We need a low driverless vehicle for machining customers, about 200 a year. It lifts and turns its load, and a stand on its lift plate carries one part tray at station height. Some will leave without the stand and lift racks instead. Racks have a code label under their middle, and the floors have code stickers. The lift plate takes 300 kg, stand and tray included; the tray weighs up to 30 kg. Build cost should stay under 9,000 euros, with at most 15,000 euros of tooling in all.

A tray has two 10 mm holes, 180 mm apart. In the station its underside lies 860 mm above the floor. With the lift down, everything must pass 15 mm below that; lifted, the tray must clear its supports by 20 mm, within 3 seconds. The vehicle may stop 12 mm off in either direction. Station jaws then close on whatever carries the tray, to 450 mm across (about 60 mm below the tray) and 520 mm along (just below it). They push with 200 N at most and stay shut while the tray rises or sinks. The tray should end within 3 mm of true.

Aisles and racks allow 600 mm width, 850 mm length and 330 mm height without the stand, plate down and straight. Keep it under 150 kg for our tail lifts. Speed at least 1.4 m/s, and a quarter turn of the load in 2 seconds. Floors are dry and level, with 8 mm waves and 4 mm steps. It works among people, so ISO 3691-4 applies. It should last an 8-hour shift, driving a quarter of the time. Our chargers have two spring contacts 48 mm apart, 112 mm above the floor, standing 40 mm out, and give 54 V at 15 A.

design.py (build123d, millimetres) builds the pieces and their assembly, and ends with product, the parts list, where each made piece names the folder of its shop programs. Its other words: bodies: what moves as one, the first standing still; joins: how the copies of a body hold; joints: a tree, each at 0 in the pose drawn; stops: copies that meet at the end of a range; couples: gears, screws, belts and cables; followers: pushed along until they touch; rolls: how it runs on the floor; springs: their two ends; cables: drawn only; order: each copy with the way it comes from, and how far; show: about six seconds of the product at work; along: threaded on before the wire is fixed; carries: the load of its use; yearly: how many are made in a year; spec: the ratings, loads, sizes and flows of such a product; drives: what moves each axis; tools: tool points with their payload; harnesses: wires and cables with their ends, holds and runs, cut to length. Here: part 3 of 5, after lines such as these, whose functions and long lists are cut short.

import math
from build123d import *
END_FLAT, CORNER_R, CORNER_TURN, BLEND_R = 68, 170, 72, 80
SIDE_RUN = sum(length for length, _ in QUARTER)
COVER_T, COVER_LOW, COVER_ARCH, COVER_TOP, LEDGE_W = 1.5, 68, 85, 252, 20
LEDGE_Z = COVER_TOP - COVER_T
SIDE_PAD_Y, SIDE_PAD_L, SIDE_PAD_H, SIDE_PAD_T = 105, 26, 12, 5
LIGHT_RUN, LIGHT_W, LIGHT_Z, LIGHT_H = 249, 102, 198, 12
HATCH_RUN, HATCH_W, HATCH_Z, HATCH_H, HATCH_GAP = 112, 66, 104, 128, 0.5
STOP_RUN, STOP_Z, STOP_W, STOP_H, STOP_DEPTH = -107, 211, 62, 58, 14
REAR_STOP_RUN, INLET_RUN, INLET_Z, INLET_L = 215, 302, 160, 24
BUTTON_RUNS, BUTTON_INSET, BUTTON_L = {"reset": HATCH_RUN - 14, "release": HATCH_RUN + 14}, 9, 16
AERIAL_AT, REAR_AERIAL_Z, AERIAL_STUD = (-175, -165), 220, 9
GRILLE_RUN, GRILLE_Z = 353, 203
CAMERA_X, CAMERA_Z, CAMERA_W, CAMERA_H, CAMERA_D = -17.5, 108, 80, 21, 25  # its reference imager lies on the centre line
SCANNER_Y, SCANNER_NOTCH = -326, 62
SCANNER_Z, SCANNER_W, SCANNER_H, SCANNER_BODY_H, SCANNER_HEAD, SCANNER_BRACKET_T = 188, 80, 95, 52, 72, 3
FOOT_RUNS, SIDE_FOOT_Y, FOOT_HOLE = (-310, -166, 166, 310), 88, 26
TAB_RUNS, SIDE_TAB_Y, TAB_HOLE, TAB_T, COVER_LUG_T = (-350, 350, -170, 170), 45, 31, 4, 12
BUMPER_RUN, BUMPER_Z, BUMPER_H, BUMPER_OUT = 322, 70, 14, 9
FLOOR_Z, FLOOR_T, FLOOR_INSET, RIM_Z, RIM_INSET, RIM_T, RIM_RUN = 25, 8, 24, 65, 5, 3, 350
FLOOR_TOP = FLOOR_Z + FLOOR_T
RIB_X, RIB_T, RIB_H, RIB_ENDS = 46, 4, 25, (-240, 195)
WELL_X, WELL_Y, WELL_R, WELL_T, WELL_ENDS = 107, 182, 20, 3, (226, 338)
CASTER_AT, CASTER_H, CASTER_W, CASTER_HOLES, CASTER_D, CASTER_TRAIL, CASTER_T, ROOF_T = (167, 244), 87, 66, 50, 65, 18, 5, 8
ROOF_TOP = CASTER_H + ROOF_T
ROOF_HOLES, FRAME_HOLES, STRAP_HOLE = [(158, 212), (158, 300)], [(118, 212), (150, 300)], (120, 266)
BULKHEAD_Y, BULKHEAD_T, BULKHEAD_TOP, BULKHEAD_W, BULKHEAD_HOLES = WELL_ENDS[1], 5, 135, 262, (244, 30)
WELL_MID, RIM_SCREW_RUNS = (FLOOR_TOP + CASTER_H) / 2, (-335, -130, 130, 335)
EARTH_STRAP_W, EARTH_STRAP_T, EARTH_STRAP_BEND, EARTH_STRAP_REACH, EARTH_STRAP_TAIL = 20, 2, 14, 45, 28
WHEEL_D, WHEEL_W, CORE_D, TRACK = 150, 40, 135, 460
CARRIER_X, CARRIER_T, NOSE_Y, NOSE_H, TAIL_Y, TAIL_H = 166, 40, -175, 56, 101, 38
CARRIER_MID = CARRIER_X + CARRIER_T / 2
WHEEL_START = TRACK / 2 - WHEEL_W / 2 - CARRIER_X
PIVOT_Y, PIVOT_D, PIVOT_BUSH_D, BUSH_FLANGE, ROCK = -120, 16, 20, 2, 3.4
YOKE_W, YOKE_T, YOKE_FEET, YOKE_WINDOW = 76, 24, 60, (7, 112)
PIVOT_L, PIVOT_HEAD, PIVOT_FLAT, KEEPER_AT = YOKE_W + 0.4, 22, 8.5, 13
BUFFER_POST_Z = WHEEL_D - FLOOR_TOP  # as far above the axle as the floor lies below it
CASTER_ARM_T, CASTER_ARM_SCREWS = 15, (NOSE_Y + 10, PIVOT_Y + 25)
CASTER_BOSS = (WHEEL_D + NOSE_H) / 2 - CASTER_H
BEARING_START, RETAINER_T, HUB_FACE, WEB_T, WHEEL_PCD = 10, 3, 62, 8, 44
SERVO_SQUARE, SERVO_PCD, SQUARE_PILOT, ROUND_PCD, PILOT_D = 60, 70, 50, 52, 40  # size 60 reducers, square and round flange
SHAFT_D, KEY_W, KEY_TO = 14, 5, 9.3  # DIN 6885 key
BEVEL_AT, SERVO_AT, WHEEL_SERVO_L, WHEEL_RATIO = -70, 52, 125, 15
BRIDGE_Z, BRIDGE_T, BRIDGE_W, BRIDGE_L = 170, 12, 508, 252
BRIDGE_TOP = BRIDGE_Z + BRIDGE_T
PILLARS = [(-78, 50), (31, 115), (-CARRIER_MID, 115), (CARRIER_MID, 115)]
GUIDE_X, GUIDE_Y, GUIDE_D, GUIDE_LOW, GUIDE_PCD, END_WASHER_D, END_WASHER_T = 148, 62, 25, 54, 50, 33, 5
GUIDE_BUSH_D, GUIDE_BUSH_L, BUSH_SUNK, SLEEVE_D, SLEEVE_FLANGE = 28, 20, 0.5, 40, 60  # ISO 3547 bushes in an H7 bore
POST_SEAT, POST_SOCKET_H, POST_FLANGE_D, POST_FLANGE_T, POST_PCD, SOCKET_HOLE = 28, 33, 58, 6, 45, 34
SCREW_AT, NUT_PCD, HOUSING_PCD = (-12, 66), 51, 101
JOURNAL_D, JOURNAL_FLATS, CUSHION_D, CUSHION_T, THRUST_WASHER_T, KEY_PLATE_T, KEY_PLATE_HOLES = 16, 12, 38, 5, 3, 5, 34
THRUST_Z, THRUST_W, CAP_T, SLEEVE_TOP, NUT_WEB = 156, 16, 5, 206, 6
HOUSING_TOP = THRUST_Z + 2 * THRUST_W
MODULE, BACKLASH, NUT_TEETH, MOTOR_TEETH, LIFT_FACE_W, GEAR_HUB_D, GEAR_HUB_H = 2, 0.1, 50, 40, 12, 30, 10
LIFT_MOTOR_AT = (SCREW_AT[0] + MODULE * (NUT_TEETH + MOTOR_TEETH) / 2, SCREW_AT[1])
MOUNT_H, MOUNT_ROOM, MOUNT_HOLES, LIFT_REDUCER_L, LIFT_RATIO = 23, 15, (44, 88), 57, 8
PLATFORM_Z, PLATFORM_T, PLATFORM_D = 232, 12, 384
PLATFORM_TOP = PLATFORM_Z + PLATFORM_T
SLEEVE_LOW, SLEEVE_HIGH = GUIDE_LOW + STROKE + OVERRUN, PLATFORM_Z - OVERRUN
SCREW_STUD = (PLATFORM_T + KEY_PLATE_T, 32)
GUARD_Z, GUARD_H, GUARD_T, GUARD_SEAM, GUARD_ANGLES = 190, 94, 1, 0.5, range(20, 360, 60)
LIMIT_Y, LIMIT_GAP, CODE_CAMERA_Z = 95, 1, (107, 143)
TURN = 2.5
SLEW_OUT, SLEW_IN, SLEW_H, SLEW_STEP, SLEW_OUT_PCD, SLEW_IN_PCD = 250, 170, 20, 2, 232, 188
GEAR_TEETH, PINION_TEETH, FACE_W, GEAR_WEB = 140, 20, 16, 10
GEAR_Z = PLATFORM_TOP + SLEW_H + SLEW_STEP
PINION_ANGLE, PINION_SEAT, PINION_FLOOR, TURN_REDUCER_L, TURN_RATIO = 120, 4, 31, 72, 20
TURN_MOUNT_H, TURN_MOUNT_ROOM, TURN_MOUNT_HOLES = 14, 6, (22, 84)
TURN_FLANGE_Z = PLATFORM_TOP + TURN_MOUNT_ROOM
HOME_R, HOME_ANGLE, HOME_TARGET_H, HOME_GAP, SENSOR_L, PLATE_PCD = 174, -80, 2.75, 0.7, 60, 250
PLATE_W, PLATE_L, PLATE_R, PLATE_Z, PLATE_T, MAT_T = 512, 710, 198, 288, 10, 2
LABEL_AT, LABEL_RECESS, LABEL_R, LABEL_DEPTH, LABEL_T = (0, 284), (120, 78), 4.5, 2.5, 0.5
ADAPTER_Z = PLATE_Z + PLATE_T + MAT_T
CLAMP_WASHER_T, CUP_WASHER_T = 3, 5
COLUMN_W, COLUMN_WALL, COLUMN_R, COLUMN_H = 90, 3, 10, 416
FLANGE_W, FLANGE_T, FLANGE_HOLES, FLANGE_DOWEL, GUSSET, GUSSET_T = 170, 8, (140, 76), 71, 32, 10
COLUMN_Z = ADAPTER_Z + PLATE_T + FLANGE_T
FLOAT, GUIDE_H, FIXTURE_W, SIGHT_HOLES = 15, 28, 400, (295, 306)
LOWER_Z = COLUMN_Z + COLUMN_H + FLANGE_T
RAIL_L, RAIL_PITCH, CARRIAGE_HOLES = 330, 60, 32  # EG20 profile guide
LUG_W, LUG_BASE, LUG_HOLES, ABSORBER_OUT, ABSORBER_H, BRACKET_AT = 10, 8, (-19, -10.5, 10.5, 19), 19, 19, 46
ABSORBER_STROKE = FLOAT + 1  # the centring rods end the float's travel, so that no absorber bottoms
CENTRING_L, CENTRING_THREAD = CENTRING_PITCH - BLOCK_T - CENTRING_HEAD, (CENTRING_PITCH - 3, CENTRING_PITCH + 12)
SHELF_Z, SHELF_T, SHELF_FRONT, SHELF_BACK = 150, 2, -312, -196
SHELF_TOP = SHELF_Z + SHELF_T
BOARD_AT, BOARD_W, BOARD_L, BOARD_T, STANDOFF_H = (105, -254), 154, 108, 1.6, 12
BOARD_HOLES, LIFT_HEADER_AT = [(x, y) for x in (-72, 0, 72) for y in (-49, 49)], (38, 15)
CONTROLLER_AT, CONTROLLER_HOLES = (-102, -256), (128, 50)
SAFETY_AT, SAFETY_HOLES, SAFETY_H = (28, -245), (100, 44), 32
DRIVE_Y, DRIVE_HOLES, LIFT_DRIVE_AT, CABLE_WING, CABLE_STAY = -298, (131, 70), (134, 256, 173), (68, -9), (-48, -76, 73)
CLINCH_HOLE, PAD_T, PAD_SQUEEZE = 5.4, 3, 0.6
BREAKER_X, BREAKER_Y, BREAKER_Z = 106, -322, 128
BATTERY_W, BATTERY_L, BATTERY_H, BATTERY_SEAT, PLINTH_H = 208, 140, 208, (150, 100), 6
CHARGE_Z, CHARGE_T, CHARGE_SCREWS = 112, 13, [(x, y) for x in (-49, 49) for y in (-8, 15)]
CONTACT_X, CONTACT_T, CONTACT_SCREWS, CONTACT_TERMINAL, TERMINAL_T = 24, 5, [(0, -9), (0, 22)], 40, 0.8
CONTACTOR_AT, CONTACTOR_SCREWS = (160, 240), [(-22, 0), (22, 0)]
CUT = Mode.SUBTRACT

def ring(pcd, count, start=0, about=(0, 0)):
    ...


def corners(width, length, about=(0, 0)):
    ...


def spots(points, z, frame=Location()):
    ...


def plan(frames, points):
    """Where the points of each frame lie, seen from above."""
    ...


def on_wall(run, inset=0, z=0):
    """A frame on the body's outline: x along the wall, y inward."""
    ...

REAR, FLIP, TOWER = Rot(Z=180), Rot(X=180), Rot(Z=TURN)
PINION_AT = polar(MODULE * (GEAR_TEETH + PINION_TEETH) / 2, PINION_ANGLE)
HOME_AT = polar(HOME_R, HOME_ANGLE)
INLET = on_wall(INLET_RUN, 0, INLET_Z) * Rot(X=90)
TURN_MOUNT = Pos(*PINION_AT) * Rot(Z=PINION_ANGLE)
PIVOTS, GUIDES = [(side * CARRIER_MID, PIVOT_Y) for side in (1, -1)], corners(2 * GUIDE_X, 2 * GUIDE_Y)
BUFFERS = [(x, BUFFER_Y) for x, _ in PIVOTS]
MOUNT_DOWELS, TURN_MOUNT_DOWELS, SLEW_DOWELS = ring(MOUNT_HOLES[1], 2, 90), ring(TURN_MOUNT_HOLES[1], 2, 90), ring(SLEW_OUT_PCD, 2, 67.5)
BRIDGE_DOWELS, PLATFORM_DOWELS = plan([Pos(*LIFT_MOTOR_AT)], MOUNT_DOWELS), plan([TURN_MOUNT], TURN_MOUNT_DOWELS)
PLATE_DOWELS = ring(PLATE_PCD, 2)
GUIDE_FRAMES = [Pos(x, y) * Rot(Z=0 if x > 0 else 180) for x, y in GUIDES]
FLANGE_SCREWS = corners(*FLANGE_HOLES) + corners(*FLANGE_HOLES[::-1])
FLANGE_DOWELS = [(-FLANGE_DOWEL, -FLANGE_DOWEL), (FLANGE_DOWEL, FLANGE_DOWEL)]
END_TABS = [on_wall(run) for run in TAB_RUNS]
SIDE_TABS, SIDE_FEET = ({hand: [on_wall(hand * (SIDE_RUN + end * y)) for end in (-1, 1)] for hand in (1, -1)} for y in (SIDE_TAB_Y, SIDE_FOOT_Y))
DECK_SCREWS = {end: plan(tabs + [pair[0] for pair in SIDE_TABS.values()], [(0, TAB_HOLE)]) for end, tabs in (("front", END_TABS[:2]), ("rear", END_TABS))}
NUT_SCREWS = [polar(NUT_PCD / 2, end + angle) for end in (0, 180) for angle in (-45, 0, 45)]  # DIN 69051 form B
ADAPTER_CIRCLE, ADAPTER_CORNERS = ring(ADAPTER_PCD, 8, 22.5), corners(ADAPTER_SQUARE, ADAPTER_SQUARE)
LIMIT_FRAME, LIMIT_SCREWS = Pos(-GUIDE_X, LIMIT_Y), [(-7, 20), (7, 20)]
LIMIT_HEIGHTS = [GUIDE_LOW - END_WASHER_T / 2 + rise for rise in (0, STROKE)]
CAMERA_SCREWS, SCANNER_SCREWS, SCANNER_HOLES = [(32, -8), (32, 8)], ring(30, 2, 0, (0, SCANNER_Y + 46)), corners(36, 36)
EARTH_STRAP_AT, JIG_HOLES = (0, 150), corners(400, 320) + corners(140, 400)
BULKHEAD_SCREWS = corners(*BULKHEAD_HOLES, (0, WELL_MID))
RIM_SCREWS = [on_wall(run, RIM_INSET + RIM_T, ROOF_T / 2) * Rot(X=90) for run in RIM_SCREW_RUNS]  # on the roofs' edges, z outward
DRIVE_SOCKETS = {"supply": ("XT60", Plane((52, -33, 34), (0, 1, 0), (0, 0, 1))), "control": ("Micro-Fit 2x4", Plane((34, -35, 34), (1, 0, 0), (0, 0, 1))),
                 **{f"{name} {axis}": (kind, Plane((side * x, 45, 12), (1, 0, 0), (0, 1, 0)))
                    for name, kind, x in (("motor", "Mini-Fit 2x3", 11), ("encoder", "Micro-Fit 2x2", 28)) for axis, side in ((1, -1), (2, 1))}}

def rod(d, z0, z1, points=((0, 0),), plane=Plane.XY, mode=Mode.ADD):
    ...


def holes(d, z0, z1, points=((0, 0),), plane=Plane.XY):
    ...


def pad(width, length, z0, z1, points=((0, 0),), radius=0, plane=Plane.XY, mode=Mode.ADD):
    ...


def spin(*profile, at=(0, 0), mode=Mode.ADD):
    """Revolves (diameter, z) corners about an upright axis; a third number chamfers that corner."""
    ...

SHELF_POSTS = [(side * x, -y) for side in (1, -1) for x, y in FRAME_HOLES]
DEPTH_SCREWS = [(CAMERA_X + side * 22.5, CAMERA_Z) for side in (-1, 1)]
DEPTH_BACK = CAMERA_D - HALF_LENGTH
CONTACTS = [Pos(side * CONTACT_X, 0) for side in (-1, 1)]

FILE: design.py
def make_clip(groove, outside, height):
    with BuildPart() as clip:
        rod(outside, 0, height)
        holes(groove, 0, height)
        pad(outside, 4, 0, height, [(outside / 2, 0)], mode=CUT)
    return clip.part


def make_pin(d, length, edge=0.4):
    """A dowel, a piston rod, a cap or a round case."""
    with BuildPart() as pin:
        spin((0, 0), (d, 0, edge), (d, length, edge), (0, length))
    return pin.part


def make_case(width, length, height):
    with BuildPart() as case:
        pad(width, length, 0, height, radius=1)
    return case.part


# ---------------------------------------------------------------- parts list
def thread(d, pitch, start, end, male=False):
    return {"male": male, "d": d, "pitch": pitch, "from": list(start), "to": list(end)}


def tapped(d, points, z0, z1):
    return [thread(d, {3: 0.5, 4: 0.7, 5: 0.8, 6: 1}[d], (x, y, z0), (x, y, z1)) for x, y in points]


def bought(name, finish, grams, material="steel", **more):
    return {"bought": name, "finish": finish, "material": material, "grams": grams, **more}


def made(material, finish, *names):
    return {name: {"folder": name.lower().replace(" ", "_"), "material": material, "finish": finish} for name in names}


ORANGE, WHITE, BLACK = "#e4661f paint", "#e9ebdc paint", "black paint"
WHEEL_GEARMOTOR = "servo gearmotor 48 V 400 W 3000 rpm with 24 V brake, encoder, PL d sin/cos safety encoder and 15:1 right-angle planetary reducer"
LIFT_GEARMOTOR = "servo gearmotor 48 V 200 W 3000 rpm with 24 V brake, absolute encoder and 8:1 planetary reducer"
TURN_GEARMOTOR = "servo gearmotor 48 V 200 W 3000 rpm with 24 V brake, encoder and 20:1 planetary reducer with reinforced output bearings, 1500 N radial"
CASTER = "AGV swivel castor 65 mm, polyurethane, 150 kg at 6 km/h"
BALL_SCREW = "ball screw SFU2505 with flanged nut and wipers, end machined"
SLEWING = "four-point slewing bearing 170 x 250 x 22, lip sealed, with two dowel holes"
WHEEL_BEARING = "deep-groove ball bearing 6205-2RS, 25 x 52 x 15, sealed and greased for life"
THRUST = "angular-contact ball bearing 7010 AC, 50 x 80 x 16, sealed"
ABSORBER = f"shock absorber M14x1.5, {ABSORBER_STROKE} mm stroke, with cap and 15 N return spring"
STOP = "emergency stop switch 22 mm, two NC contacts 24 V 3 A, twist to release"
PUSH = "push-button switch 7 mm, NO contact 24 V 0.5 A, with leads"
CARRIAGE = "linear guide carriage EGH20CA with end seals"
CAP_SCREWS = [(3, 6), (3, 12), (4, 10), (4, 12), (4, 16), (4, 25), (5, 8), (5, 10), (5, 12), (5, 16), (5, 20), (5, 25), (5, 50),
              (6, 10), (6, 12), (6, 16), (6, 20), (6, 25), (6, 35), (8, 20), (8, 25), (8, 30)]

PIECES = {
    **made("mild steel S235", BLACK, "Floor", "Well wall", "Well roof", "Well frame", "Bulkhead post", "Bulkhead", "Rim", "Rear rim"),
    **made("structural steel S355", BLACK, "Floor rib"),
    **made("structural steel S355", "zinc steel", "Thrust washer", "Key plate"),
    **made("mild steel S235", ORANGE, "Cover lug", "Deck tab", "Hatch seat"),
    **made("mild steel S235", "zinc steel", "Bearing retainer", "End washer", "Bearing cap", "Limit bracket"),
    **made("mild steel S235", WHITE, "Column", "Column flange", "Gusset"),
    **made("steel DC01", ORANGE, "Front cover", "Rear cover", "Side cover", "Front ledge", "Rear ledge", "Side ledge", "Cover foot", "Stop pocket", "Hatch"),
    **made("steel DC01", "zinc steel", "Camera bracket", "Shelf", "Scanner bracket", "Battery strap", "Loom bracket", "Target"),
    **made("aluminium 5052-H32", BLACK, "Front deck", "Rear deck", "Guard"),
    **made("aluminium 5052-H32", "aluminium", "Drive bracket"),
    **made("aluminium 5052-H32", "dark grey paint", "Rating plate"),
    **made("aluminium 6061-T6", "aluminium", "Carrier", "Bridge", "Pillar", "Guide sleeve", "Nut housing", "Motor mount", "Platform",
           "Adapter", "Lower plate", "Middle plate", "Top plate", "Spring block", "Pivot yoke", "Right caster arm", "Left caster arm", "Buffer post", "Turn mount"),
    **made("aluminium 6061-T6", BLACK, "Lift plate"),
    **made("steel C45", "steel", "Axle", "Nut sleeve", "Ring gear", "Pinion", "Nut gear", "Motor gear", "Pivot pin", "Post socket"),
    **made("steel C45", "blackened steel", "Right bracket", "Left bracket", "Ball block", "Middle block"),
    **made("steel C45", "nickel", "Lug", "Roller arm", "Pin seat"),
    **made("hardened shaft steel", "steel", "Guide post"),
    **made("stainless steel 303", "stainless steel", "Clamp washer", "Cup washer", "Roller pin", "Centring rod"),
    **made("stainless steel 420", "stainless steel", "Roller", "Round pin", "Diamond pin"),
    **made("cast iron", "cast iron", "Wheel core"),
    **made("rubber", "#8a2b1c plastic", "Tyre"),  # hot-cured polyurethane rubber, 93 Shore A
    **made("rubber NBR", "#232426 rubber", "Mat", "Strap pad", "Side pad"),
    **made("acrylic", "#3a3532 plastic", "Light lens"),
    **made("acetal (POM)", "black plastic", "Charge block"),
    **made("brass C360", "nickel", "Charge contact"),
    **made("FR4", "green plastic", "Power board"),
    "Caster plate": bought(CASTER, "zinc steel", 260),
    "Caster fork": bought(CASTER, "zinc steel", 270),
    "Caster wheel": bought(CASTER, "#8a2b1c plastic", 240, "polyurethane"),
    "Earth strap": bought("antistatic drag strap 20 x 2 x 90, conductive rubber", "black rubber", 5, "rubber"),
    "Wheel reducer": bought(WHEEL_GEARMOTOR, "aluminium", 1350, threads=tapped(5, ring(SERVO_PCD, 4, 45), 0, -8)),
    "Wheel reducer shaft": bought(WHEEL_GEARMOTOR, "steel", 330),
    "Wheel motor": bought(WHEEL_GEARMOTOR, BLACK, 1150),
    "Wheel rotor": bought(WHEEL_GEARMOTOR, "steel", 450),
    "Lift reducer": bought(LIFT_GEARMOTOR, "aluminium", 750, threads=tapped(5, ring(ROUND_PCD, 4, 45), 0, -11)),
    "Lift reducer shaft": bought(LIFT_GEARMOTOR, "steel", 160),
    "Lift motor": bought(LIFT_GEARMOTOR, BLACK, 850),
    "Lift rotor": bought(LIFT_GEARMOTOR, "steel", 300),
    "Turn reducer": bought(TURN_GEARMOTOR, "aluminium", 920, threads=tapped(5, ring(ROUND_PCD, 4, 45), 0, -11)),
    "Turn reducer shaft": bought(TURN_GEARMOTOR, "steel", 180, threads=tapped(5, [(0, 0)], 30, 18)),
    "Turn motor": bought(TURN_GEARMOTOR, BLACK, 850),
    "Turn rotor": bought(TURN_GEARMOTOR, "steel", 300),
    "Wheel bearing inner": bought(WHEEL_BEARING, "steel", 50),
    "Wheel bearing outer": bought(WHEEL_BEARING, "steel", 80),
    "Circlip": bought("circlip DIN 471 25 x 1.2", "blackened steel", 2, "spring steel", flexible=True),
    "Buffer": bought("rubber buffer 25 x 10 with M6 stud", "black rubber", 12, "rubber", threads=[thread(6, 1, (0, 0, 0), (0, 0, -FLOOR_T), True)]),
    "Carrier bush": bought("flanged bush 16 x 20 x 18, oil-filled sintered bronze", "bronze", 16, "sintered bronze"),
    "Guide bush": bought("wrapped plain bush ISO 3547 25 x 28 x 20, steel with bronze and PTFE lining, 140 MPa", "steel", 18),
    "Screw cushion": bought("polyurethane washer 16.5 x 38 x 5, 80 Shore A", "#8a2b1c plastic", 6, "polyurethane"),
    **made("spring steel", "steel", "Centring spring"),
    "Ball screw": bought(BALL_SCREW, "steel", 540, threads=[thread(10, 1.5, (0, 0, SCREW_STUD[0]), (0, 0, SCREW_STUD[1]), True)]),
    "Ball nut": bought(BALL_SCREW, "steel", 400),
    "Thrust bearing inner": bought(THRUST, "steel", 110),
    "Thrust bearing outer": bought(THRUST, "steel", 150),
    "Lock nut": bought("bearing lock nut KM10, M50x1.5, self-locking", "steel", 140, threads=[thread(50, 1.5, (0, 0, 0), (0, 0, 11))]),
    "Slewing outer": bought(SLEWING, "steel", 2000),
    "Slewing inner": bought(SLEWING, "steel", 1850, threads=tapped(6, ring(SLEW_IN_PCD, 8), SLEW_STEP + SLEW_H, SLEW_STEP + SLEW_H - 14)),
    "Pinion washer": bought("shaft end washer 5.3 x 19 x 2", "zinc steel", 4),
    "Sensor": bought("inductive proximity sensor M8x1, 24 V PNP, 2 mm, with lead", "nickel", 25, threads=[thread(8, 1, (0, 0, -1), (0, 0, -SENSOR_L), True)]),
    "Code camera": bought("code-reading camera with ring light, USB 5 V 2 W", BLACK, 70, "aluminium",
                          threads=[thread(3, 0.5, (15 * i, y, 0), (9 * i, y, 0)) for i in (-1, 1) for y in (-10, 10)]),
    "Scanner": bought("safety laser scanner 80 x 80 x 95, 24 V 6 W, PL d, two OSSD outputs, two-channel field input, warning output, Ethernet",
                      "black plastic", 600, "PC", threads=tapped(4, SCANNER_HOLES, 0, 9)),
    "Depth camera": bought("stereo depth camera, USB 5 V 2 W", "aluminium", 65, "aluminium", threads=tapped(3, [(x - CAMERA_X, 0) for x, _ in DEPTH_SCREWS], 0, 6)),
    "Camera glass": bought("stereo depth camera, USB 5 V 2 W", "black plastic", 5, "glass"),
    "Controller": bought("navigation controller 24 V 15 W with IMU, Wi-Fi and CAN", "dark grey paint", 420, "aluminium"),
    "Safety controller": bought("safety controller 24 V 5 W, PL e, with speed, direction and ramp monitoring: two sin/cos encoder, pulse-tested stop, "
                                "8k2 edge, OSSD and reset inputs, five safe outputs", "yellow plastic", 200, "PC"),
    "Aerial": bought("Wi-Fi puck antenna 2.4 and 5 GHz with SMA socket", "black plastic", 20, "ABS", threads=[thread(10, 0.75, (0, 0, 0), (0, 0, -AERIAL_STUD), True)]),
    "Aerial nut": bought("panel nut M10x0.75", "nickel", 2, threads=[thread(10, 0.75, (0, 0, 0), (0, 0, 3))]),
    "Push switch": bought(PUSH, "black plastic", 3, "PA6", threads=[thread(7, 0.75, (0, 0, 0), (0, 0, -9), True)]),
    "Push button": bought(PUSH, "black plastic", 1, "PA6"),
    "Push nut": bought("panel nut M7x0.75", "nickel", 1, threads=[thread(7, 0.75, (0, 0, 0), (0, 0, 2))]),
    "Contactor": bought("sealed DC contactor 80 V 30 A, normally open, coil 24 V 2 W with suppressor", "black plastic", 80, "PA6"),
    "Servo drive": bought("two-axis servo drive 48 V, 2 x 12 A (36 A peak), CAN, STO, quick-stop input, brake outputs with release input, braking chopper and resistor", BLACK, 560, "aluminium"),
    "Battery": bought("LiFePO4 battery pack 48 V 20 Ah with BMS protection that a charger wakes, thermistor, CAN, 40 A main fuse and charge ports fused at 20 A and 10 A",
                      "#23466e paint", 9500),
    "Charge socket": bought("panel socket 22 mm, two poles 60 V 15 A, touch-proof, with cap and leads", "black plastic", 20, "PA6",
                            threads=[thread(22, 1, (0, 0, 0), (0, 0, -12), True)]),
    "Socket nut": bought("panel nut M22x1", "zinc steel", 8, threads=[thread(22, 1, (0, 0, 0), (0, 0, 4))]),
    "Breaker": bought("rocker circuit breaker and main switch 80 V DC 30 A, snap-in, with 10 mm2 box terminals", "black plastic", 45, "PA6"),
    "Stop switch": bought(STOP, "yellow plastic", 30, "PA6", threads=[thread(22, 1, (0, 0, 0), (0, 0, -14), True)]),
    "Stop button": bought(STOP, "red plastic", 10, "PA6"),
    "Stop nut": bought("panel nut M22x1", "zinc steel", 8, threads=[thread(22, 1, (0, 0, 0), (0, 0, 4))]),

    "Bumper": bought("safety edge 14 x 14, 24 V, with 8k2 end resistor, self-adhesive foot", "#2c2b29 rubber", 230, "rubber EPDM"),
    "Status light": bought("LED light bar 24 V 1 W", "white plastic", 8, "PC"),
    "Sounder": bought("sounder 24 V 0.5 W", "black plastic", 20, "ABS"),
    "Hatch magnet": bought("block magnet 12 x 5 x 5", "nickel", 2),
    "Tie mount": bought("self-adhesive cable tie mount 19 x 14", "white plastic", 1, "PA6"),
    "Shelf post": bought(f"hexagon spacer M6 x {SHELF_Z - ROOF_TOP}, male-female", "zinc steel", 37,
                         threads=[thread(6, 1, (0, 0, 0), (0, 0, -ROOF_T), True), *tapped(6, [(0, 0)], SHELF_Z - ROOF_TOP, SHELF_Z - ROOF_TOP - 12)]),
    "Rail": bought("linear guide rail EGR20R, 330 long", "steel", 680),
    "Carriage": bought(CARRIAGE, "steel", 232, threads=tapped(5, corners(CARRIAGE_HOLES, CARRIAGE_HOLES), GUIDE_H, GUIDE_H - 7)),
    "Carriage seal": bought(CARRIAGE, "#8c1a1a plastic", 4, "PA6"),
    "Absorber": bought(ABSORBER, "blackened steel", 60, threads=[thread(14, 1.5, (0, 0, 10 + ABSORBER_STROKE), (0, 0, 95), True)]),
    "Absorber rod": bought(ABSORBER, "chrome", 8),
    "Absorber cap": bought(ABSORBER, "#f4683c plastic", 2, "polyurethane"),
    "Absorber nut": bought("lock nut M14x1.5, 19 across flats", "blackened steel", 6, threads=[thread(14, 1.5, (0, 0, 0), (0, 0, 5))]),
    "Ball roller": bought("ball transfer unit 17 mm with M8 stud", "nickel", 32, threads=[thread(8, 1.25, (0, 0, 0), (0, 0, -12), True)]),
    # Screws in metal are set with medium threadlocker.
    **{f"Screw M{d}x{length}": {"bought": f"ISO4762 M{d}x{length}", "finish": "steel"} for d, length in CAP_SCREWS},
    **{f"Button screw M{d}x{length}": {"bought": f"ISO7380 M{d}x{length}", "finish": "blackened steel"} for d, length in ((4, 6), (4, 8), (4, 10), (5, 8), (5, 12))},
    **{f"Sunk screw M{d}x{length}": {"bought": f"ISO10642 M{d}x{length}", "finish": "steel"} for d, length in ((4, 10), (5, 16), (6, 25), (8, 20), (8, 25))},
    "Terminal screw M4x6": {"bought": "ISO7380 M4x6", "finish": "nickel"},
    "Set screw": {"bought": "ISO4026 M5x10"},
    "Washer M8": {"bought": "ISO7089 M8"},
    "Spacer": {"bought": "ISO7089 M10"},
    "Clinch nut": {"bought": "CLINCH M4"},
    "Nut M8": {"bought": "ISO7040 M8"},
    "Washer M10": {"bought": "ISO7089 M10"},
    "Nut M10": {"bought": "ISO7040 M10"},
    "Sensor nut": {"bought": "ISO4035 M8x1"},
    "Standoff": {"bought": f"STANDOFF M3x{STANDOFF_H}"},
    "Dowel 4": {"bought": "ISO2338 4x16"},
    "Dowel 6": {"bought": "ISO2338 6x14"},
    "E-clip": {"bought": "DIN6799 5"},
}
PIECES["Nut sleeve"]["threads"] = [thread(50, 1.5, (0, 0, -2 * THRUST_W - 14), (0, 0, -2 * THRUST_W - 2), True)]
PIECES["Centring rod"]["threads"] = [thread(8, 1.25, (0, 0, CENTRING_THREAD[1]), (0, 0, CENTRING_THREAD[0]), True)]
PIECES["Platform"]["threads"] = [thread(8, 1, (*HOME_AT, PLATFORM_T), (*HOME_AT, 0))]
PIECES["Right bracket"]["threads"] = PIECES["Left bracket"]["threads"] = [thread(14, 1.5, (0, 0, ABSORBER_H), (9, 0, ABSORBER_H))]

# ---------------------------------------------------------------- placing, in the order of assembly
PLACES, BODIES, JOINS, TIES = {}, {"chassis": []}, [], {}
UP, DOWN = (0, 0, 1), (0, 0, -1)


def point(at, *local):
    return [round(v, 3) for v in (at * Pos(*local or (0, 0, 0))).position]


def heading(at, *local):
    return [round(v, 5) for v in (at * Pos(*local or UP)).position - at.position]


def place(piece, body, at, join=None, to=None):
    """Adds a copy to a body and gives its name."""
    PLACES.setdefault(piece, []).append(at)
    BODIES.setdefault(body, []).append(last(piece))
    if join:
        JOINS.append([last(piece), to, join])
    return last(piece)


def last(piece):
    return f"{piece}-{len(PLACES[piece])}"


def step(names, way=UP, travel=300):
    return [{"put": list(names), "from": list(way), "travel": travel}]


def fit(piece, body, places, way=None, travel=300, join=None, to=None):
    """Places copies and gives their steps; without a way, each comes in along its own z."""
    ways = {}
    for at in places:
        ways.setdefault(tuple(way or heading(at)), []).append(place(piece, body, at, join, to))
    return [one for along, names in ways.items() for one in step(names, along, travel)]


def screws(piece, body, places):
    return fit(piece, body, places, travel=int(piece.split("x")[-1]) + 3)


def under(places):
    return [at * FLIP for at in places]


def group(name, steps, way=UP, travel=300):
    """Built on the bench, then brought in as one."""
    return [{"group": name, "steps": [{"put": steps[0]["put"]} if "put" in steps[0] else steps[0], *steps[1:]]}, *step(["@" + name], way, travel)]


def tie_mounts(places, on, *onward):
    TIES.update({name: (place("Tie mount", "chassis", at, "glue", on), at) for name, at in places.items()})
    return [{"put": [TIES[name][0]], "path": [heading(at, 0, 0, 50), *onward]} for name, at in places.items()]


CASTERS = [Pos(side * CASTER_AT[0], end * CASTER_AT[1]) for end in (1, -1) for side in (1, -1)]
CASTER_BODIES = ["chassis", "chassis", "right carrier", "left carrier"]
WHEEL_DRIVE = Pos(0, DRIVE_Y, FLOOR_TOP)
BULKHEAD = REAR * Pos(0, -BULKHEAD_Y) * Rot(X=90)
CASTER_AXLE = Pos(0, CASTER_TRAIL, CASTER_D / 2) * Rot(Y=90)


def caster(k, body, screw):
    at = CASTERS[k - 1]
    unit = [place("Caster plate", body, at), place("Caster fork", f"caster {k}", at), place("Caster wheel", f"caster wheel {k}", at * CASTER_AXLE)]
    return step(unit, DOWN, 95) + screws(screw, body, under(spots(corners(CASTER_HOLES, CASTER_HOLES), CASTER_H - CASTER_T, at)))


def chassis():
    """The cut edges of floor and rims are brushed round to 0.3. MIG welded, then powder coated."""
    steps = [{"put": [place("Floor", "chassis", Pos(Z=FLOOR_Z))]}]
    steps += fit("Floor rib", "chassis", [Pos(x - RIB_T / 2, 0, FLOOR_TOP) * Plane.YZ.location for x in (-RIB_X, RIB_X)], UP, join="weld", to="Floor-1")
    for roof, turn in (("Well roof", Location()), ("Well roof", Rot(Y=180)), ("Well frame", FLIP), ("Well frame", REAR)):
        steps += fit("Well wall", "chassis", [Pos(Z=WELL_MID) * turn], UP, join="weld", to="Floor-1")
        steps += fit(roof, "chassis", [Pos(Z=CASTER_H + ROOF_T / 2) * turn * Pos(Z=-ROOF_T / 2)], UP, join="weld", to=last("Well wall"))
    for k, turn in enumerate((Rot(Y=180), Location()), 1):
        steps += fit("Bulkhead post", "chassis", [BULKHEAD * Pos(Z=-ROOF_T / 2) * turn * Pos(Z=-ROOF_T / 2)], (0, 1, 0), 60, "weld", f"Well wall-{k}")
        JOINS.append([last("Bulkhead post"), f"Well roof-{k}", "weld"])
    steps += fit("Rim", "chassis", [Location()], (0, -1, 0))
    JOINS.extend(["Rim-1", f"Well frame-{k}", "weld"] for k in (1, 2))
    steps += caster(1, "chassis", "Screw M6x12") + caster(2, "chassis", "Screw M6x12") + fit("Buffer", "chassis", spots(BUFFERS, FLOOR_TOP), travel=30)
    steps += tie_mounts({f"{name} {axis}": WHEEL_DRIVE * Pos(DRIVE_SOCKETS[f"{name} {axis}"][1].origin.X, y) * Rot(Z=90)
                         for name, y in (("motor", 100), ("encoder", 86)) for axis in (1, 2)}, "Floor-1")
    for side, hand, wall in (("right", 1, "Well wall-3"), ("left", -1, "Well wall-4")):
        steps += tie_mounts({f"{side} speed": Plane((hand * WELL_X, -232, WHEEL_D / 2), (0, 1, 0), (-hand, 0, 0)).location}, wall)
    return (steps + fit("Earth strap", "earth strap", spots([EARTH_STRAP_AT], FLOOR_Z), DOWN)
            + screws("Button screw M4x8", "chassis", under(spots([EARTH_STRAP_AT], FLOOR_Z - EARTH_STRAP_T))))


AXLES = {side: Plane((hand * CARRIER_X, 0, WHEEL_D / 2), (0, hand, 0), (hand, 0, 0)).location for side, hand in (("right", 1), ("left", -1))}
REDUCERS = {"right": AXLES["right"], "left": AXLES["left"] * REAR}  # both motors point forward
WHEEL_MOTORS = {side: at * Plane((-SERVO_AT, 0, BEVEL_AT), DOWN, (1, 0, 0)).location for side, at in REDUCERS.items()}


def wheel_drive(side):
    at, carrier, wheel = AXLES[side], f"{side} carrier", f"{side} wheel"
    out, inward = heading(at), heading(at, *DOWN)
    k = 1 if side == "right" else 2
    yoke = Pos(*PIVOTS[k - 1], FLOOR_TOP) * (Location() if side == "right" else REAR)
    pin = yoke * Pos(YOKE_W / 2, 0, WHEEL_D / 2 - FLOOR_TOP) * Plane.YZ.location
    pivot = REDUCERS[side] * Pos(PIVOT_Y, 0, CARRIER_T / 2)
    hub = fit("Axle", wheel, [at]) + fit("Bearing retainer", carrier, [at * Pos(Z=CARRIER_T)], inward, 60)
    for z in (BEARING_START + 15, BEARING_START):
        hub += step([place("Wheel bearing inner", wheel, at * Pos(Z=z), "press", last("Axle")), place("Wheel bearing outer", carrier, at * Pos(Z=z))], inward, 60)
    hub += fit("Circlip", wheel, [at * Pos(Z=BEARING_START - 1.2)], inward, 20, "snap", last("Axle"))
    steps = fit("Carrier", carrier, [REDUCERS[side]])
    steps += fit("Carrier bush", carrier, [pivot * turn * Pos(Z=CARRIER_T / 2) for turn in (Location(), FLIP)], travel=30, join="press", to=last("Carrier"))
    steps += fit("Pivot yoke", "chassis", [yoke], (0, -1, 0), 100) + fit("Pivot pin", "chassis", [pin], travel=90) + screws("Screw M5x8", "chassis", [pin * Pos(0, KEEPER_AT)])
    steps += fit("End washer", "chassis", [pin * FLIP * Pos(Z=PIVOT_L)], travel=20) + screws("Screw M8x20", "chassis", [pin * FLIP * Pos(Z=PIVOT_L + END_WASHER_T)])
    steps += fit(f"{side.title()} caster arm", carrier, [CASTERS[k + 1] * Pos(Z=CASTER_H)], (0, -1, 0), 100)
    steps += screws("Screw M8x30", carrier, spots([(out[0] * CARRIER_MID, y) for y in CASTER_ARM_SCREWS], CASTER_H + CASTER_BOSS + CASTER_ARM_T))
    steps += group(f"{side} hub", hub, out, 80)
    steps += step([place("Wheel reducer", carrier, REDUCERS[side]), place("Wheel reducer shaft", wheel, at),
                   place("Wheel motor", carrier, WHEEL_MOTORS[side]), place("Wheel rotor", f"{side} rotor", WHEEL_MOTORS[side])], inward, 60)
    steps += screws("Screw M5x50", carrier, spots(ring(SERVO_PCD, 4, 45), CARRIER_T + RETAINER_T, at))
    rim = at * Pos(Z=WHEEL_START)
    steps += group(wheel, fit("Wheel core", wheel, [rim]) + fit("Tyre", wheel, [rim], join="overmould", to=last("Wheel core")), out, 80)
    steps += screws("Screw M6x16", wheel, spots(ring(WHEEL_PCD, 6), HUB_FACE + WEB_T, at))
    return (group(f"{side} drive", steps) + screws("Sunk screw M8x20", "chassis", under(spots(ring(YOKE_FEET, 2), -FLOOR_T, yoke)))
            + caster(k + 2, carrier, "Screw M6x16"))


LIMITS = [Pos(-GUIDE_X, GUIDE_Y + END_WASHER_D / 2 + LIMIT_GAP, z) * Rot(X=90) for z in LIMIT_HEIGHTS]
CODE_CAMERAS = [Pos(Z=CODE_CAMERA_Z[0]) * Rot(Y=180), Pos(Z=CODE_CAMERA_Z[1])]
LIFT_REDUCER = Pos(*LIFT_MOTOR_AT, BRIDGE_TOP + MOUNT_ROOM)
LIFT_MOTOR = LIFT_REDUCER * Pos(Z=-LIFT_REDUCER_L) * Rot(Z=90)
TURN_REDUCER = Pos(*PINION_AT, TURN_FLANGE_Z)
TURN_MOTOR = TURN_REDUCER * Pos(Z=-TURN_REDUCER_L)
HOME_SENSOR = Pos(*HOME_AT, PLATE_Z - HOME_TARGET_H - HOME_GAP)
LANES, LANE_TIES = {"power": 224, "control": 207, "signal": -207, "battery": -224}, {"front": -112, "middle": 20, "rear": 112}


def limit_sensors():
    steps = fit("Limit bracket", "chassis", [LIMIT_FRAME * Pos(Z=FLOOR_TOP)]) + screws("Screw M4x10", "chassis", spots(LIMIT_SCREWS, FLOOR_TOP + 3, LIMIT_FRAME))
    for at, z in zip(LIMITS, LIMIT_HEIGHTS):
        sensor = fit("Sensor", "chassis", [at]) + fit("Sensor nut", "chassis", [LIMIT_FRAME * Pos(0, 7, z) * Rot(X=90)], travel=30)
        steps += group(last("Sensor").lower(), sensor, (0, 1, 0), 25) + fit("Sensor nut", "chassis", [LIMIT_FRAME * Pos(Z=z) * Rot(X=90)], travel=20)
    return steps


def lift_frame():
    nut = Pos(*SCREW_AT)
    steps = fit("Bridge", "chassis", [Pos(Z=BRIDGE_Z)])
    for frame in GUIDE_FRAMES:
        sleeve = fit("Guide sleeve", "chassis", [frame * Pos(Z=BRIDGE_Z)])
        ends = [frame * Pos(Z=SLEEVE_LOW + BUSH_SUNK) * FLIP, frame * Pos(Z=SLEEVE_HIGH - BUSH_SUNK)]
        sleeve += fit("Guide bush", "chassis", ends, travel=30, join="press", to=last("Guide sleeve"))
        steps += group(last("Guide sleeve").lower(), sleeve, DOWN) + screws("Screw M5x20", "chassis", spots(ring(GUIDE_PCD, 3), BRIDGE_TOP, frame))
    spindle = fit("Nut sleeve", "lift nut", [nut * Pos(Z=HOUSING_TOP)])
    for z in (THRUST_Z + THRUST_W, THRUST_Z):  # back to back
        spindle += step([place("Thrust bearing inner", "lift nut", nut * Pos(Z=z), "press", "Nut sleeve-1"), place("Thrust bearing outer", "chassis", nut * Pos(Z=z))], DOWN, 60)
    spindle += fit("Lock nut", "lift nut", [nut * Pos(Z=THRUST_Z) * FLIP], travel=30)
    steps += fit("Nut housing", "chassis", [nut * Pos(Z=BRIDGE_TOP)]) + group("nut spindle", spindle) + fit("Bearing cap", "chassis", [nut * Pos(Z=HOUSING_TOP)])
    steps += screws("Screw M5x20", "chassis", spots(ring(HOUSING_PCD, 6), HOUSING_TOP + CAP_T, nut))
    steps += fit("Dowel 6", "chassis", spots(BRIDGE_DOWELS, BRIDGE_TOP - 8), join="press", to="Bridge-1") + fit("Motor mount", "chassis", [Pos(*LIFT_MOTOR_AT, BRIDGE_TOP)])
    steps += screws("Screw M6x35", "chassis", spots(corners(*MOUNT_HOLES, LIFT_MOTOR_AT), BRIDGE_TOP + MOUNT_H))
    mesh = Rot(Z=180 / MOTOR_TEETH)
    steps += step([place("Lift reducer", "chassis", LIFT_REDUCER), place("Lift reducer shaft", "lift gear", LIFT_REDUCER * mesh),
                   place("Lift motor", "chassis", LIFT_MOTOR), place("Lift rotor", "lift rotor", LIFT_MOTOR)], DOWN)
    steps += screws("Sunk screw M5x16", "chassis", spots(ring(ROUND_PCD, 4, 45, LIFT_MOTOR_AT), BRIDGE_TOP + MOUNT_H))
    gear = Pos(*LIFT_MOTOR_AT, SLEEVE_TOP) * mesh
    steps += fit("Motor gear", "lift gear", [gear])
    steps += fit("Set screw", "lift gear", [gear * Pos(-SHAFT_D / 2 - 10, 0, LIFT_FACE_W + GEAR_HUB_H / 2) * Rot(Y=-90)], travel=25)
    cameras = fit("Camera bracket", "chassis", [Pos(Z=BRIDGE_Z)]) + fit("Code camera", "chassis", CODE_CAMERAS, (-1, 0, 0), 40)
    cameras += screws("Screw M3x6", "chassis", [Pos(17, y, z) * Rot(Y=90) for z in CODE_CAMERA_Z for y in (-10, 10)])
    steps += group("code cameras", cameras, DOWN) + screws("Screw M4x10", "chassis", under(spots(CAMERA_SCREWS, BRIDGE_Z - 2)))
    steps += tie_mounts({f"{lane} {end}": Pos(x, y, BRIDGE_TOP) * Rot(Z=90) for lane, x in LANES.items() for end, y in LANE_TIES.items()}, "Bridge-1")
    steps += tie_mounts({name: Pos(x, LANE_TIES["front"], BRIDGE_Z) * FLIP * Rot(Z=90) for name, x in (("load", -40), ("floor", -60))}, "Bridge-1")
    steps += fit("Pillar", "chassis", spots(PILLARS, FLOOR_TOP), DOWN) + fit("Buffer post", "chassis", spots(BUFFERS, BUFFER_POST_Z), DOWN)
    return steps + screws("Screw M8x25", "chassis", spots(PILLARS + BUFFERS, BRIDGE_TOP)) + fit("Buffer", "chassis", under(spots(BUFFERS, BUFFER_POST_Z)), travel=30)


def lift():
    """Greased steel gears join the braked motor to the nut. Dowels set both gear pairs' centres."""
    nut = Pos(*SCREW_AT, SLEEVE_TOP)
    steps = fit("Nut gear", "lift nut", [nut])
    steps += step([place("Ball nut", "lift nut", nut * Pos(Z=NUT_WEB)), place("Ball screw", "lift", Pos(*SCREW_AT, PLATFORM_Z))])
    steps += screws("Screw M6x25", "lift nut", spots(NUT_SCREWS, NUT_WEB + 10, nut))
    steps += fit("Thrust washer", "lift", spots([SCREW_AT], PLATFORM_Z - CUSHION_T - THRUST_WASHER_T)) + fit("Screw cushion", "lift", spots([SCREW_AT], PLATFORM_Z - CUSHION_T))
    top = fit("Platform", "lift", [Pos(Z=PLATFORM_Z)]) + fit("Dowel 6", "lift", spots(PLATFORM_DOWELS, PLATFORM_TOP - 8), join="press", to="Platform-1")
    top += fit("Turn mount", "lift", [TURN_MOUNT * Pos(Z=PLATFORM_TOP)])
    top += screws("Screw M6x25", "lift", spots(corners(*TURN_MOUNT_HOLES), PLATFORM_TOP + TURN_MOUNT_H, TURN_MOUNT))
    mesh = PINION_ANGLE + 180 + (PINION_ANGLE - TURN) * GEAR_TEETH / PINION_TEETH + 180 / PINION_TEETH
    pinion = TURN_REDUCER * Rot(Z=mesh % 360)
    top += step([place("Turn reducer", "lift", TURN_REDUCER), place("Turn reducer shaft", "pinion", pinion),
                 place("Turn motor", "lift", TURN_MOTOR), place("Turn rotor", "turn rotor", TURN_MOTOR)], DOWN)
    top += screws("Screw M5x16", "lift", spots(ring(ROUND_PCD, 4, 45), TURN_MOUNT_H - TURN_MOUNT_ROOM, TURN_REDUCER))
    top += fit("Pinion", "pinion", [pinion]) + fit("Pinion washer", "pinion", [pinion * Pos(Z=PINION_FLOOR)])
    top += screws("Button screw M5x12", "pinion", [pinion * Pos(Z=PINION_FLOOR + 2)])
    steps += group("platform", top)
    for frame in GUIDE_FRAMES:  # each socket is tightened where its post runs free
        post = fit("Post socket", "lift", [frame * Pos(Z=PLATFORM_Z)]) + fit("Guide post", "lift", [frame * Pos(Z=GUIDE_LOW)], DOWN)
        post += screws("Screw M8x20", "lift", [frame * Pos(Z=PLATFORM_Z + POST_SOCKET_H)])
        steps += group(last("Guide post").lower(), post) + screws("Screw M6x16", "lift", spots(ring(POST_PCD, 4, 45), PLATFORM_TOP + POST_FLANGE_T, frame))
    head = Pos(*SCREW_AT, PLATFORM_TOP + KEY_PLATE_T)  # the washer seats on the screw's journal, and only keeps the platform from lifting off
    steps += fit("Key plate", "lift", spots([SCREW_AT], PLATFORM_TOP)) + fit("Washer M10", "lift", [head]) + screws("Screw M5x16", "lift", spots(ring(KEY_PLATE_HOLES, 2), 0, head))
    steps += fit("Nut M10", "lift", [head * Pos(Z=2)])
    # Slewing ring and ring gear take their dowels on the bench, backed by the anvil, so that no press force passes the balls.
    slewing = step([place("Slewing outer", "lift", Pos(Z=PLATFORM_TOP)), place("Slewing inner", "turntable", TOWER * Pos(Z=PLATFORM_TOP))])
    slewing += fit("Dowel 6", "lift", spots(SLEW_DOWELS, PLATFORM_TOP - 7), DOWN, 30, "press", "Slewing outer-1")
    gear = fit("Ring gear", "turntable", [TOWER * Pos(Z=GEAR_Z)]) + fit("Dowel 6", "turntable", spots(PLATE_DOWELS, PLATE_Z - 8, TOWER), UP, 30, "press", "Ring gear-1")
    steps += group("slewing ring", slewing) + screws("Screw M6x25", "lift", spots(ring(SLEW_OUT_PCD, 8), PLATFORM_TOP + SLEW_H - 6.5))
    steps += group("ring gear", gear) + screws("Screw M6x20", "turntable", spots(ring(SLEW_IN_PCD, 8), GEAR_Z + GEAR_WEB, TOWER))
    steps += fit("Sensor", "lift", [HOME_SENSOR]) + fit("Sensor nut", "lift", spots([HOME_AT], PLATFORM_TOP)) + fit("Guard", "lift", [Pos(Z=GUARD_Z)])
    steps += screws("Button screw M4x8", "lift", [Rot(Z=a) * Pos(PLATFORM_D / 2 + GUARD_T, 0, PLATFORM_Z + PLATFORM_T / 2) * Rot(Y=90) for a in GUARD_ANGLES])
    steps += fit("End washer", "lift", under(spots(GUIDES, GUIDE_LOW)))
    return steps + screws("Screw M8x20", "lift", under(spots(GUIDES, GUIDE_LOW - END_WASHER_T)))


def lift_unit():
    """The lift is finished and run through its stroke on the bench, then lowered onto the yokes and the floor."""
    return (group("lift unit", lift_frame() + lift()) + screws("Sunk screw M8x25", "chassis", spots(PIVOTS, BRIDGE_TOP))
            + screws("Sunk screw M8x20", "chassis", under(spots(PILLARS, FLOOR_Z))))


LIFT_DRIVE = Plane(LIFT_DRIVE_AT, UP, (1, 0, 0)).location
CONTROLLER = Pos(*CONTROLLER_AT, SHELF_TOP)
BOARD = Pos(*BOARD_AT, SHELF_Z + STANDOFF_H)
BREAKER = Pos(BREAKER_X, BREAKER_Y, BREAKER_Z) * Rot(X=90)
SCANNER = Pos(0, SCANNER_Y, SCANNER_Z)
DEPTH_CAMERA = Pos(CAMERA_X, DEPTH_BACK, CAMERA_Z) * Rot(X=90)
BATTERY = Pos(0, STRAP_HOLE[1], FLOOR_TOP)
CHARGE_BLOCK = BULKHEAD * Pos(0, CHARGE_Z, BULKHEAD_T)
SAFETY = Pos(*SAFETY_AT, SHELF_Z) * FLIP
CONTACTOR = Pos(-CONTACTOR_AT[0], CONTACTOR_AT[1], ROOF_TOP)


def electrics():
    body = "chassis"
    steps = fit("Servo drive", body, [WHEEL_DRIVE]) + screws("Screw M4x10", body, spots(corners(*DRIVE_HOLES), 4, WHEEL_DRIVE))
    foot = Pos(*LIFT_DRIVE_AT[:2], ROOF_TOP)
    bracket = fit("Drive bracket", body, [foot]) + fit("Clinch nut", body, under(spots(corners(*DRIVE_HOLES), -3, LIFT_DRIVE)), travel=20, join="press", to="Drive bracket-1")
    bracket += tie_mounts({name: foot * Pos(*CABLE_STAY) * Pos(Z=z) * Rot(X=90) for name, z in (("turn motor", -9), ("turn encoder", 9))}, "Drive bracket-1")
    steps += group("drive bracket", bracket) + fit("Loom bracket", body, [foot * Pos(Z=3)]) + screws("Screw M6x12", body, spots(ROOF_HOLES, ROOF_TOP + 5))
    steps += tie_mounts({name: foot * Pos(*CABLE_WING, z) * Plane.YZ.location for name, z in (("wing control", 108), ("wing power", 132))}, "Loom bracket-1")
    steps += fit("Servo drive", body, [LIFT_DRIVE], UP) + screws("Screw M4x10", body, spots(corners(*DRIVE_HOLES), 4, LIFT_DRIVE))
    steps += tie_mounts({"drive": LIFT_DRIVE * Pos(-5, -45, 19) * Rot(90, 0, 90)}, "Servo drive-2", [0, 0, 150])
    steps += fit("Contactor", body, [CONTACTOR]) + screws("Button screw M4x8", body, spots(CONTACTOR_SCREWS, 3, CONTACTOR))
    shelf = fit("Shelf", body, [Pos(Z=SHELF_Z)]) + fit("Standoff", body, spots(BOARD_HOLES, -STANDOFF_H, BOARD), DOWN, 20, "press", "Shelf-1")
    shelf += fit("Clinch nut", body, under(spots(corners(*CONTROLLER_HOLES, CONTROLLER_AT) + SCANNER_SCREWS, SHELF_Z)), DOWN, 20, "press", "Shelf-1")
    shelf += fit("Clinch nut", body, spots(corners(*SAFETY_HOLES, SAFETY_AT), SHELF_TOP), UP, 20, "press", "Shelf-1")
    shelf += fit("Safety controller", body, [SAFETY]) + screws("Button screw M4x6", body, spots(corners(*SAFETY_HOLES), 2, SAFETY))
    shelf += fit("Breaker", body, [BREAKER], travel=60, join="snap", to="Shelf-1")
    shelf += step([place("Depth camera", body, DEPTH_CAMERA), place("Camera glass", body, DEPTH_CAMERA)], (0, -1, 0), 30)
    shelf += screws("Screw M3x6", body, [Pos(x, DEPTH_BACK + SHELF_T, z) * Rot(X=-90) for x, z in DEPTH_SCREWS])
    shelf += fit("Controller", body, [CONTROLLER]) + screws("Button screw M4x6", body, spots(corners(*CONTROLLER_HOLES), 2, CONTROLLER))
    shelf += tie_mounts({"home": Pos(-8, SHELF_BACK - 10, SHELF_TOP) * Rot(Z=90)}, "Shelf-1") + tie_mounts({"controller": CONTROLLER * Pos(44, -14, 34)}, "Controller-1")
    shelf += tie_mounts({"breaker": Pos(BREAKER_X - 8, SHELF_BACK - 26, SHELF_Z) * FLIP * Rot(Z=90)}, "Shelf-1")
    shelf += tie_mounts({name: Pos(x, BREAKER_Y, BREAKER_Z) * Rot(90, 0, 90) for name, x in (("wheel control", 31), ("bumper", 46), ("wheel supply", 61))}, "Shelf-1")
    steps += fit("Shelf post", body, spots(SHELF_POSTS, ROOF_TOP)) + group("shelf", shelf) + screws("Screw M6x10", body, spots(SHELF_POSTS, SHELF_TOP))
    steps += fit("Power board", body, [BOARD]) + screws("Screw M3x6", body, spots(BOARD_HOLES, BOARD_T, BOARD))
    scanner = fit("Scanner bracket", body, [Pos(Z=SHELF_TOP)]) + fit("Scanner", body, [SCANNER])
    scanner += screws("Screw M4x10", body, under(spots(SCANNER_HOLES, -SCANNER_BRACKET_T, SCANNER)))
    return steps + group("scanner", scanner) + screws("Button screw M4x8", body, spots(SCANNER_SCREWS, SHELF_TOP + SCANNER_BRACKET_T))


def battery_bay():
    """The battery slides in from behind and drops into its seat. It comes out the same way, under the lowered lift plate and with the tower on,
    once rear cover and deck, rear rim, bulkhead and strap are unscrewed."""
    body, strap = "chassis", Pos(0, STRAP_HOLE[1], ROOF_TOP)
    steps = [{"put": [place("Battery", body, BATTERY)], "path": [[0, 0, PLINTH_H + 1], [0, 300, 0]]}]
    clamp = fit("Battery strap", body, [strap])
    clamp += fit("Strap pad", body, spots([(-88, 0), (88, 0)], BATTERY_H - PAD_SQUEEZE, BATTERY), DOWN, join="glue", to="Battery strap-1")
    steps += group("battery strap", clamp) + screws("Screw M5x8", body, spots([(-STRAP_HOLE[0], 0), (STRAP_HOLE[0], 0)], 2, strap))
    charge = fit("Charge block", body, [CHARGE_BLOCK]) + fit("Charge contact", body, [CHARGE_BLOCK * at * Pos(Z=CHARGE_T) for at in CONTACTS], travel=35)
    charge += screws("Button screw M4x8", body, under(spots(plan(CONTACTS, CONTACT_SCREWS), CHARGE_T - 4, CHARGE_BLOCK)))
    wall = fit("Bulkhead", body, [BULKHEAD]) + group("charge port", charge) + screws("Screw M5x16", body, spots(CHARGE_SCREWS, CHARGE_T - 2, CHARGE_BLOCK))
    wall += screws("Terminal screw M4x6", body, spots(plan(CONTACTS, [(0, CONTACT_TERMINAL)]), CHARGE_T + CONTACT_T + TERMINAL_T, CHARGE_BLOCK))
    wall += tie_mounts({"charge": BULKHEAD * Pos(88, BULKHEAD_TOP - 8, BULKHEAD_T)}, "Bulkhead-1")
    return steps + group("bulkhead", wall, (0, 1, 0), 100) + screws("Screw M6x12", body, spots(BULKHEAD_SCREWS, BULKHEAD_T, BULKHEAD))


def rear_bumper():
    edge = fit("Rear rim", "chassis", [REAR]) + fit("Bumper", "chassis", [Pos(Z=BUMPER_Z + BUMPER_H) * FLIP], (0, 1, 0), join="glue", to="Rear rim-1")
    return group("rear bumper", edge, (0, 1, 0)) + screws("Button screw M4x10", "chassis", [REAR * Pos(Z=CASTER_H) * at * Pos(Z=RIM_T) for at in RIM_SCREWS])


def front_bumper():
    return fit("Bumper", "chassis", [Pos(Z=BUMPER_Z)], (0, -1, 0), join="glue", to="Rim-1")


STOPS = {"front": on_wall(STOP_RUN, STOP_DEPTH, STOP_Z) * Rot(X=90), "rear": REAR * on_wall(REAR_STOP_RUN, STOP_DEPTH, STOP_Z) * Rot(X=90)}
LIGHTS = [on_wall(side * LIGHT_RUN, 14, LIGHT_Z + LIGHT_H / 2) * Rot(X=-90) for side in (-1, 1)]
SOUNDER = on_wall(GRILLE_RUN, COVER_T, GRILLE_Z) * Rot(X=-90)
BUTTONS = {name: on_wall(run, BUTTON_INSET, COVER_TOP) for name, run in BUTTON_RUNS.items()}
AERIALS = {"rear": REAR * on_wall(0, 0, REAR_AERIAL_Z) * Rot(X=90), "front": Pos(*AERIAL_AT, COVER_TOP)}
TETHER_EYES = {name: on_wall(run, COVER_T + sag, HATCH_Z + 55) * Rot(-90, 0, 90) for name, run, sag in (("cover eye", END_FLAT - 10, 0), ("hatch eye", HATCH_RUN, 0.15))}


def aerial(end):
    return fit("Aerial", "chassis", [AERIALS[end]], travel=30) + fit("Aerial nut", "chassis", [AERIALS[end] * Pos(Z=-COVER_T) * FLIP], travel=20)


def deck_tabs(tabs, ledge):
    return [one for at in tabs for one in fit("Deck tab", "chassis", [at * Pos(Z=LEDGE_Z - TAB_T)], heading(at, 0, 1, 0), 40, "weld", ledge)]


def side_cover(hand):
    """Comes off sideways, and bares the wheel and the rocker's pivot."""
    body, feet = "chassis", [at * Pos(Z=BRIDGE_TOP) for at in SIDE_FEET[hand]]
    steps = fit("Side cover", body, [Location() if hand > 0 else REAR]) + fit("Cover foot", body, feet, (-hand, 0, 0), 40, "weld", last("Side cover"))
    steps += fit("Side ledge", body, [Pos(Z=LEDGE_Z) if hand > 0 else Pos(Z=COVER_TOP) * Rot(Y=180)], UP, join="weld", to=last("Side cover"))
    steps += deck_tabs(SIDE_TABS[hand], last("Side ledge"))
    pads = [on_wall(hand * (SIDE_RUN + end * SIDE_PAD_Y), 0, COVER_LOW + SIDE_PAD_H / 2) * Rot(X=90) for end in (-1, 1)]
    steps += fit("Side pad", body, pads, travel=20, join="glue", to=last("Side cover"))
    return group(last("Side cover").lower(), steps, (hand, 0, 0)) + fit("Screw M5x12", body, [at * Pos(0, FOOT_HOLE, 2) for at in feet])

def end_cover(end, turn):
    """Wall, ledge, lugs, tabs and pocket are TIG welded and powder coated. It is screwed on from the caster wells;
    it lifts over the bumper and slides off endwise, under the lift plate."""
    body, stop = "chassis", STOPS[end]
    steps = fit(f"{end.title()} cover", body, [turn])
    wall = last(f"{end.title()} cover")
    steps += fit("Stop pocket", body, [stop], heading(stop, *DOWN), 60, "weld", wall)
    lugs = [turn * on_wall(run, sag, ROOF_TOP) for run, sag in zip(FOOT_RUNS, (0, 0.11, 0.11, 0))]  # two touch the curved wall with their edges
    for at in lugs:
        steps += fit("Cover lug", body, [at * Pos(-COVER_LUG_T / 2, 0) * Plane.YZ.location], heading(at, 0, 1, 0), 30, "weld", wall)
    steps += fit(f"{end.title()} ledge", body, [turn * Pos(Z=LEDGE_Z)], join="weld", to=wall) + deck_tabs([turn * at for at in END_TABS], last(f"{end.title()} ledge"))
    if end == "front":
        inward = heading(on_wall(HATCH_RUN), 0, 1, 0)
        seats = (HATCH_Z + 4, HATCH_Z + HATCH_H - 54)
        steps += fit("Hatch seat", body, [Pos(Z=z) for z in seats], inward, 40, "weld", wall)
        for k, z in enumerate(seats, 1):
            steps += fit("Hatch magnet", body, [on_wall(HATCH_RUN, COVER_T + 2.6, z + TAB_T)], inward, 30, "glue", f"Hatch seat-{k}")
        for side, light in zip((-1, 1), LIGHTS):
            steps += fit("Light lens", body, [on_wall(side * LIGHT_RUN, 0, LIGHT_Z)], heading(light), 30, "glue", wall)
            steps += fit("Status light", body, [light], travel=20, join="glue", to=last("Light lens"))
        steps += fit("Sounder", body, [SOUNDER], travel=30, join="glue", to=wall) + tie_mounts({"cover eye": TETHER_EYES["cover eye"]}, wall)
        for name, at in BUTTONS.items():
            steps += step([place("Push switch", body, at), place("Push button", f"{name} button", at)], UP, 30)
            steps += fit("Push nut", body, [at * Pos(Z=-COVER_T) * FLIP], travel=20)
    else:
        steps += fit("Charge socket", body, [turn * INLET], travel=40) + fit("Socket nut", body, [turn * INLET * Pos(Z=-COVER_T) * FLIP], travel=30)
        steps += aerial(end) + tie_mounts({"aerial": turn * on_wall(55, COVER_T, REAR_AERIAL_Z) * Rot(X=-90)}, wall)
        steps += tie_mounts({name: turn * on_wall(run, COVER_T, z) * Rot(X=-90) for name, run, z in (("cover right", -35, 182), ("cover left", 55, 182))}, wall, [0, 0, 120])
    steps += step([place("Stop switch", body, stop), place("Stop button", f"{end} stop", stop)], heading(stop), 70)
    steps += fit("Stop nut", body, [stop * Pos(Z=-COVER_T) * FLIP], travel=45)
    return ([group(f"{end} cover", steps)[0], {"put": [f"@{end} cover"], "path": [heading(turn, 0, -3, 0), [0, 0, 5], heading(turn, 0, -300, 0)]}]
            + screws("Screw M5x16", body, under([at * Pos(0, FOOT_HOLE, -ROOF_T) for at in lugs])))


def closing():
    hatch = fit("Hatch", "chassis", [Pos(Z=HATCH_Z)]) + tie_mounts({"hatch eye": TETHER_EYES["hatch eye"]}, "Hatch-1")
    steps = group("hatch", hatch, heading(on_wall(HATCH_RUN), 0, -1, 0), 60)
    JOINS.extend(["Hatch-1", f"Hatch magnet-{k}", "magnet"] for k in (1, 2))
    steps += group("front deck", fit("Front deck", "chassis", [Pos(Z=LEDGE_Z)]) + aerial("front")) + fit("Rear deck", "chassis", [REAR * Pos(Z=LEDGE_Z)])
    for end, turn in (("front", Location()), ("rear", REAR)):
        steps += screws("Button screw M4x6", "chassis", spots(DECK_SCREWS[end], COVER_TOP, turn))
    return steps


def flange_screws(z, turn=Location()):
    """Washers and screws are brought in from the side, between the column's flanges."""
    return [{"put": [place(piece, "turntable", TOWER * Pos(x, y, z) * turn * Pos(Z=rise))], "path": [heading(turn, 0, 0, 25), heading(TOWER, 4 * x, 4 * y, 0)]}
            for piece, rise in (("Washer M8", 0), ("Screw M8x20", 1.6)) for x, y in FLANGE_SCREWS]


def tower():
    body, top = "turntable", ADAPTER_Z + PLATE_T
    circle, square = ADAPTER_CIRCLE, ADAPTER_CORNERS
    plate = fit("Lift plate", body, [TOWER * Pos(Z=PLATE_Z)]) + screws("Button screw M5x8", body, under(spots([HOME_AT], PLATE_Z, TOWER)))  # the home sensor's target
    steps = group("lift plate", plate) + screws("Sunk screw M8x20", body, spots(ring(PLATE_PCD, 8, 22.5), PLATE_Z + PLATE_T, TOWER))
    steps += fit("Mat", body, [TOWER * Pos(Z=PLATE_Z + PLATE_T)], join="glue", to="Lift plate-1")
    steps += fit("Rating plate", body, spots([LABEL_AT], PLATE_Z + PLATE_T - LABEL_DEPTH, TOWER), join="glue", to="Lift plate-1")
    steps += fit("Spacer", body, spots(circle + square, PLATE_Z + PLATE_T, TOWER)) + fit("Adapter", body, [TOWER * Pos(Z=ADAPTER_Z)])
    steps += fit("Clamp washer", body, spots(circle, top, TOWER)) + screws("Screw M5x25", body, spots(circle, top + CLAMP_WASHER_T, TOWER))
    steps += fit("Cup washer", body, spots(square, top, TOWER)) + screws("Sunk screw M6x25", body, spots(square, top + CUP_WASHER_T, TOWER))
    column = fit("Column flange", body, [TOWER * Pos(Z=top)]) + fit("Column", body, [TOWER * Pos(Z=COLUMN_Z)], join="weld", to="Column flange-1")  # MIG
    column += fit("Gusset", body, [TOWER * Rot(Z=90 * k) * Pos(COLUMN_W / 2, GUSSET_T / 2, COLUMN_Z) * Rot(X=90) for k in range(4)], UP, 450, "weld", "Column-1")
    JOINS.extend([f"Gusset-{k}", "Column flange-1", "weld"] for k in range(1, 5))
    column += fit("Column flange", body, [TOWER * Pos(Z=LOWER_Z) * Rot(Z=90) * FLIP], UP, join="weld", to="Column-1")
    steps += fit("Dowel 6", body, spots(FLANGE_DOWELS, top - 9, TOWER), join="press", to="Adapter-1") + group("column", column)
    return steps + flange_screws(COLUMN_Z)


ABSORBERS, CENTRING = [], []
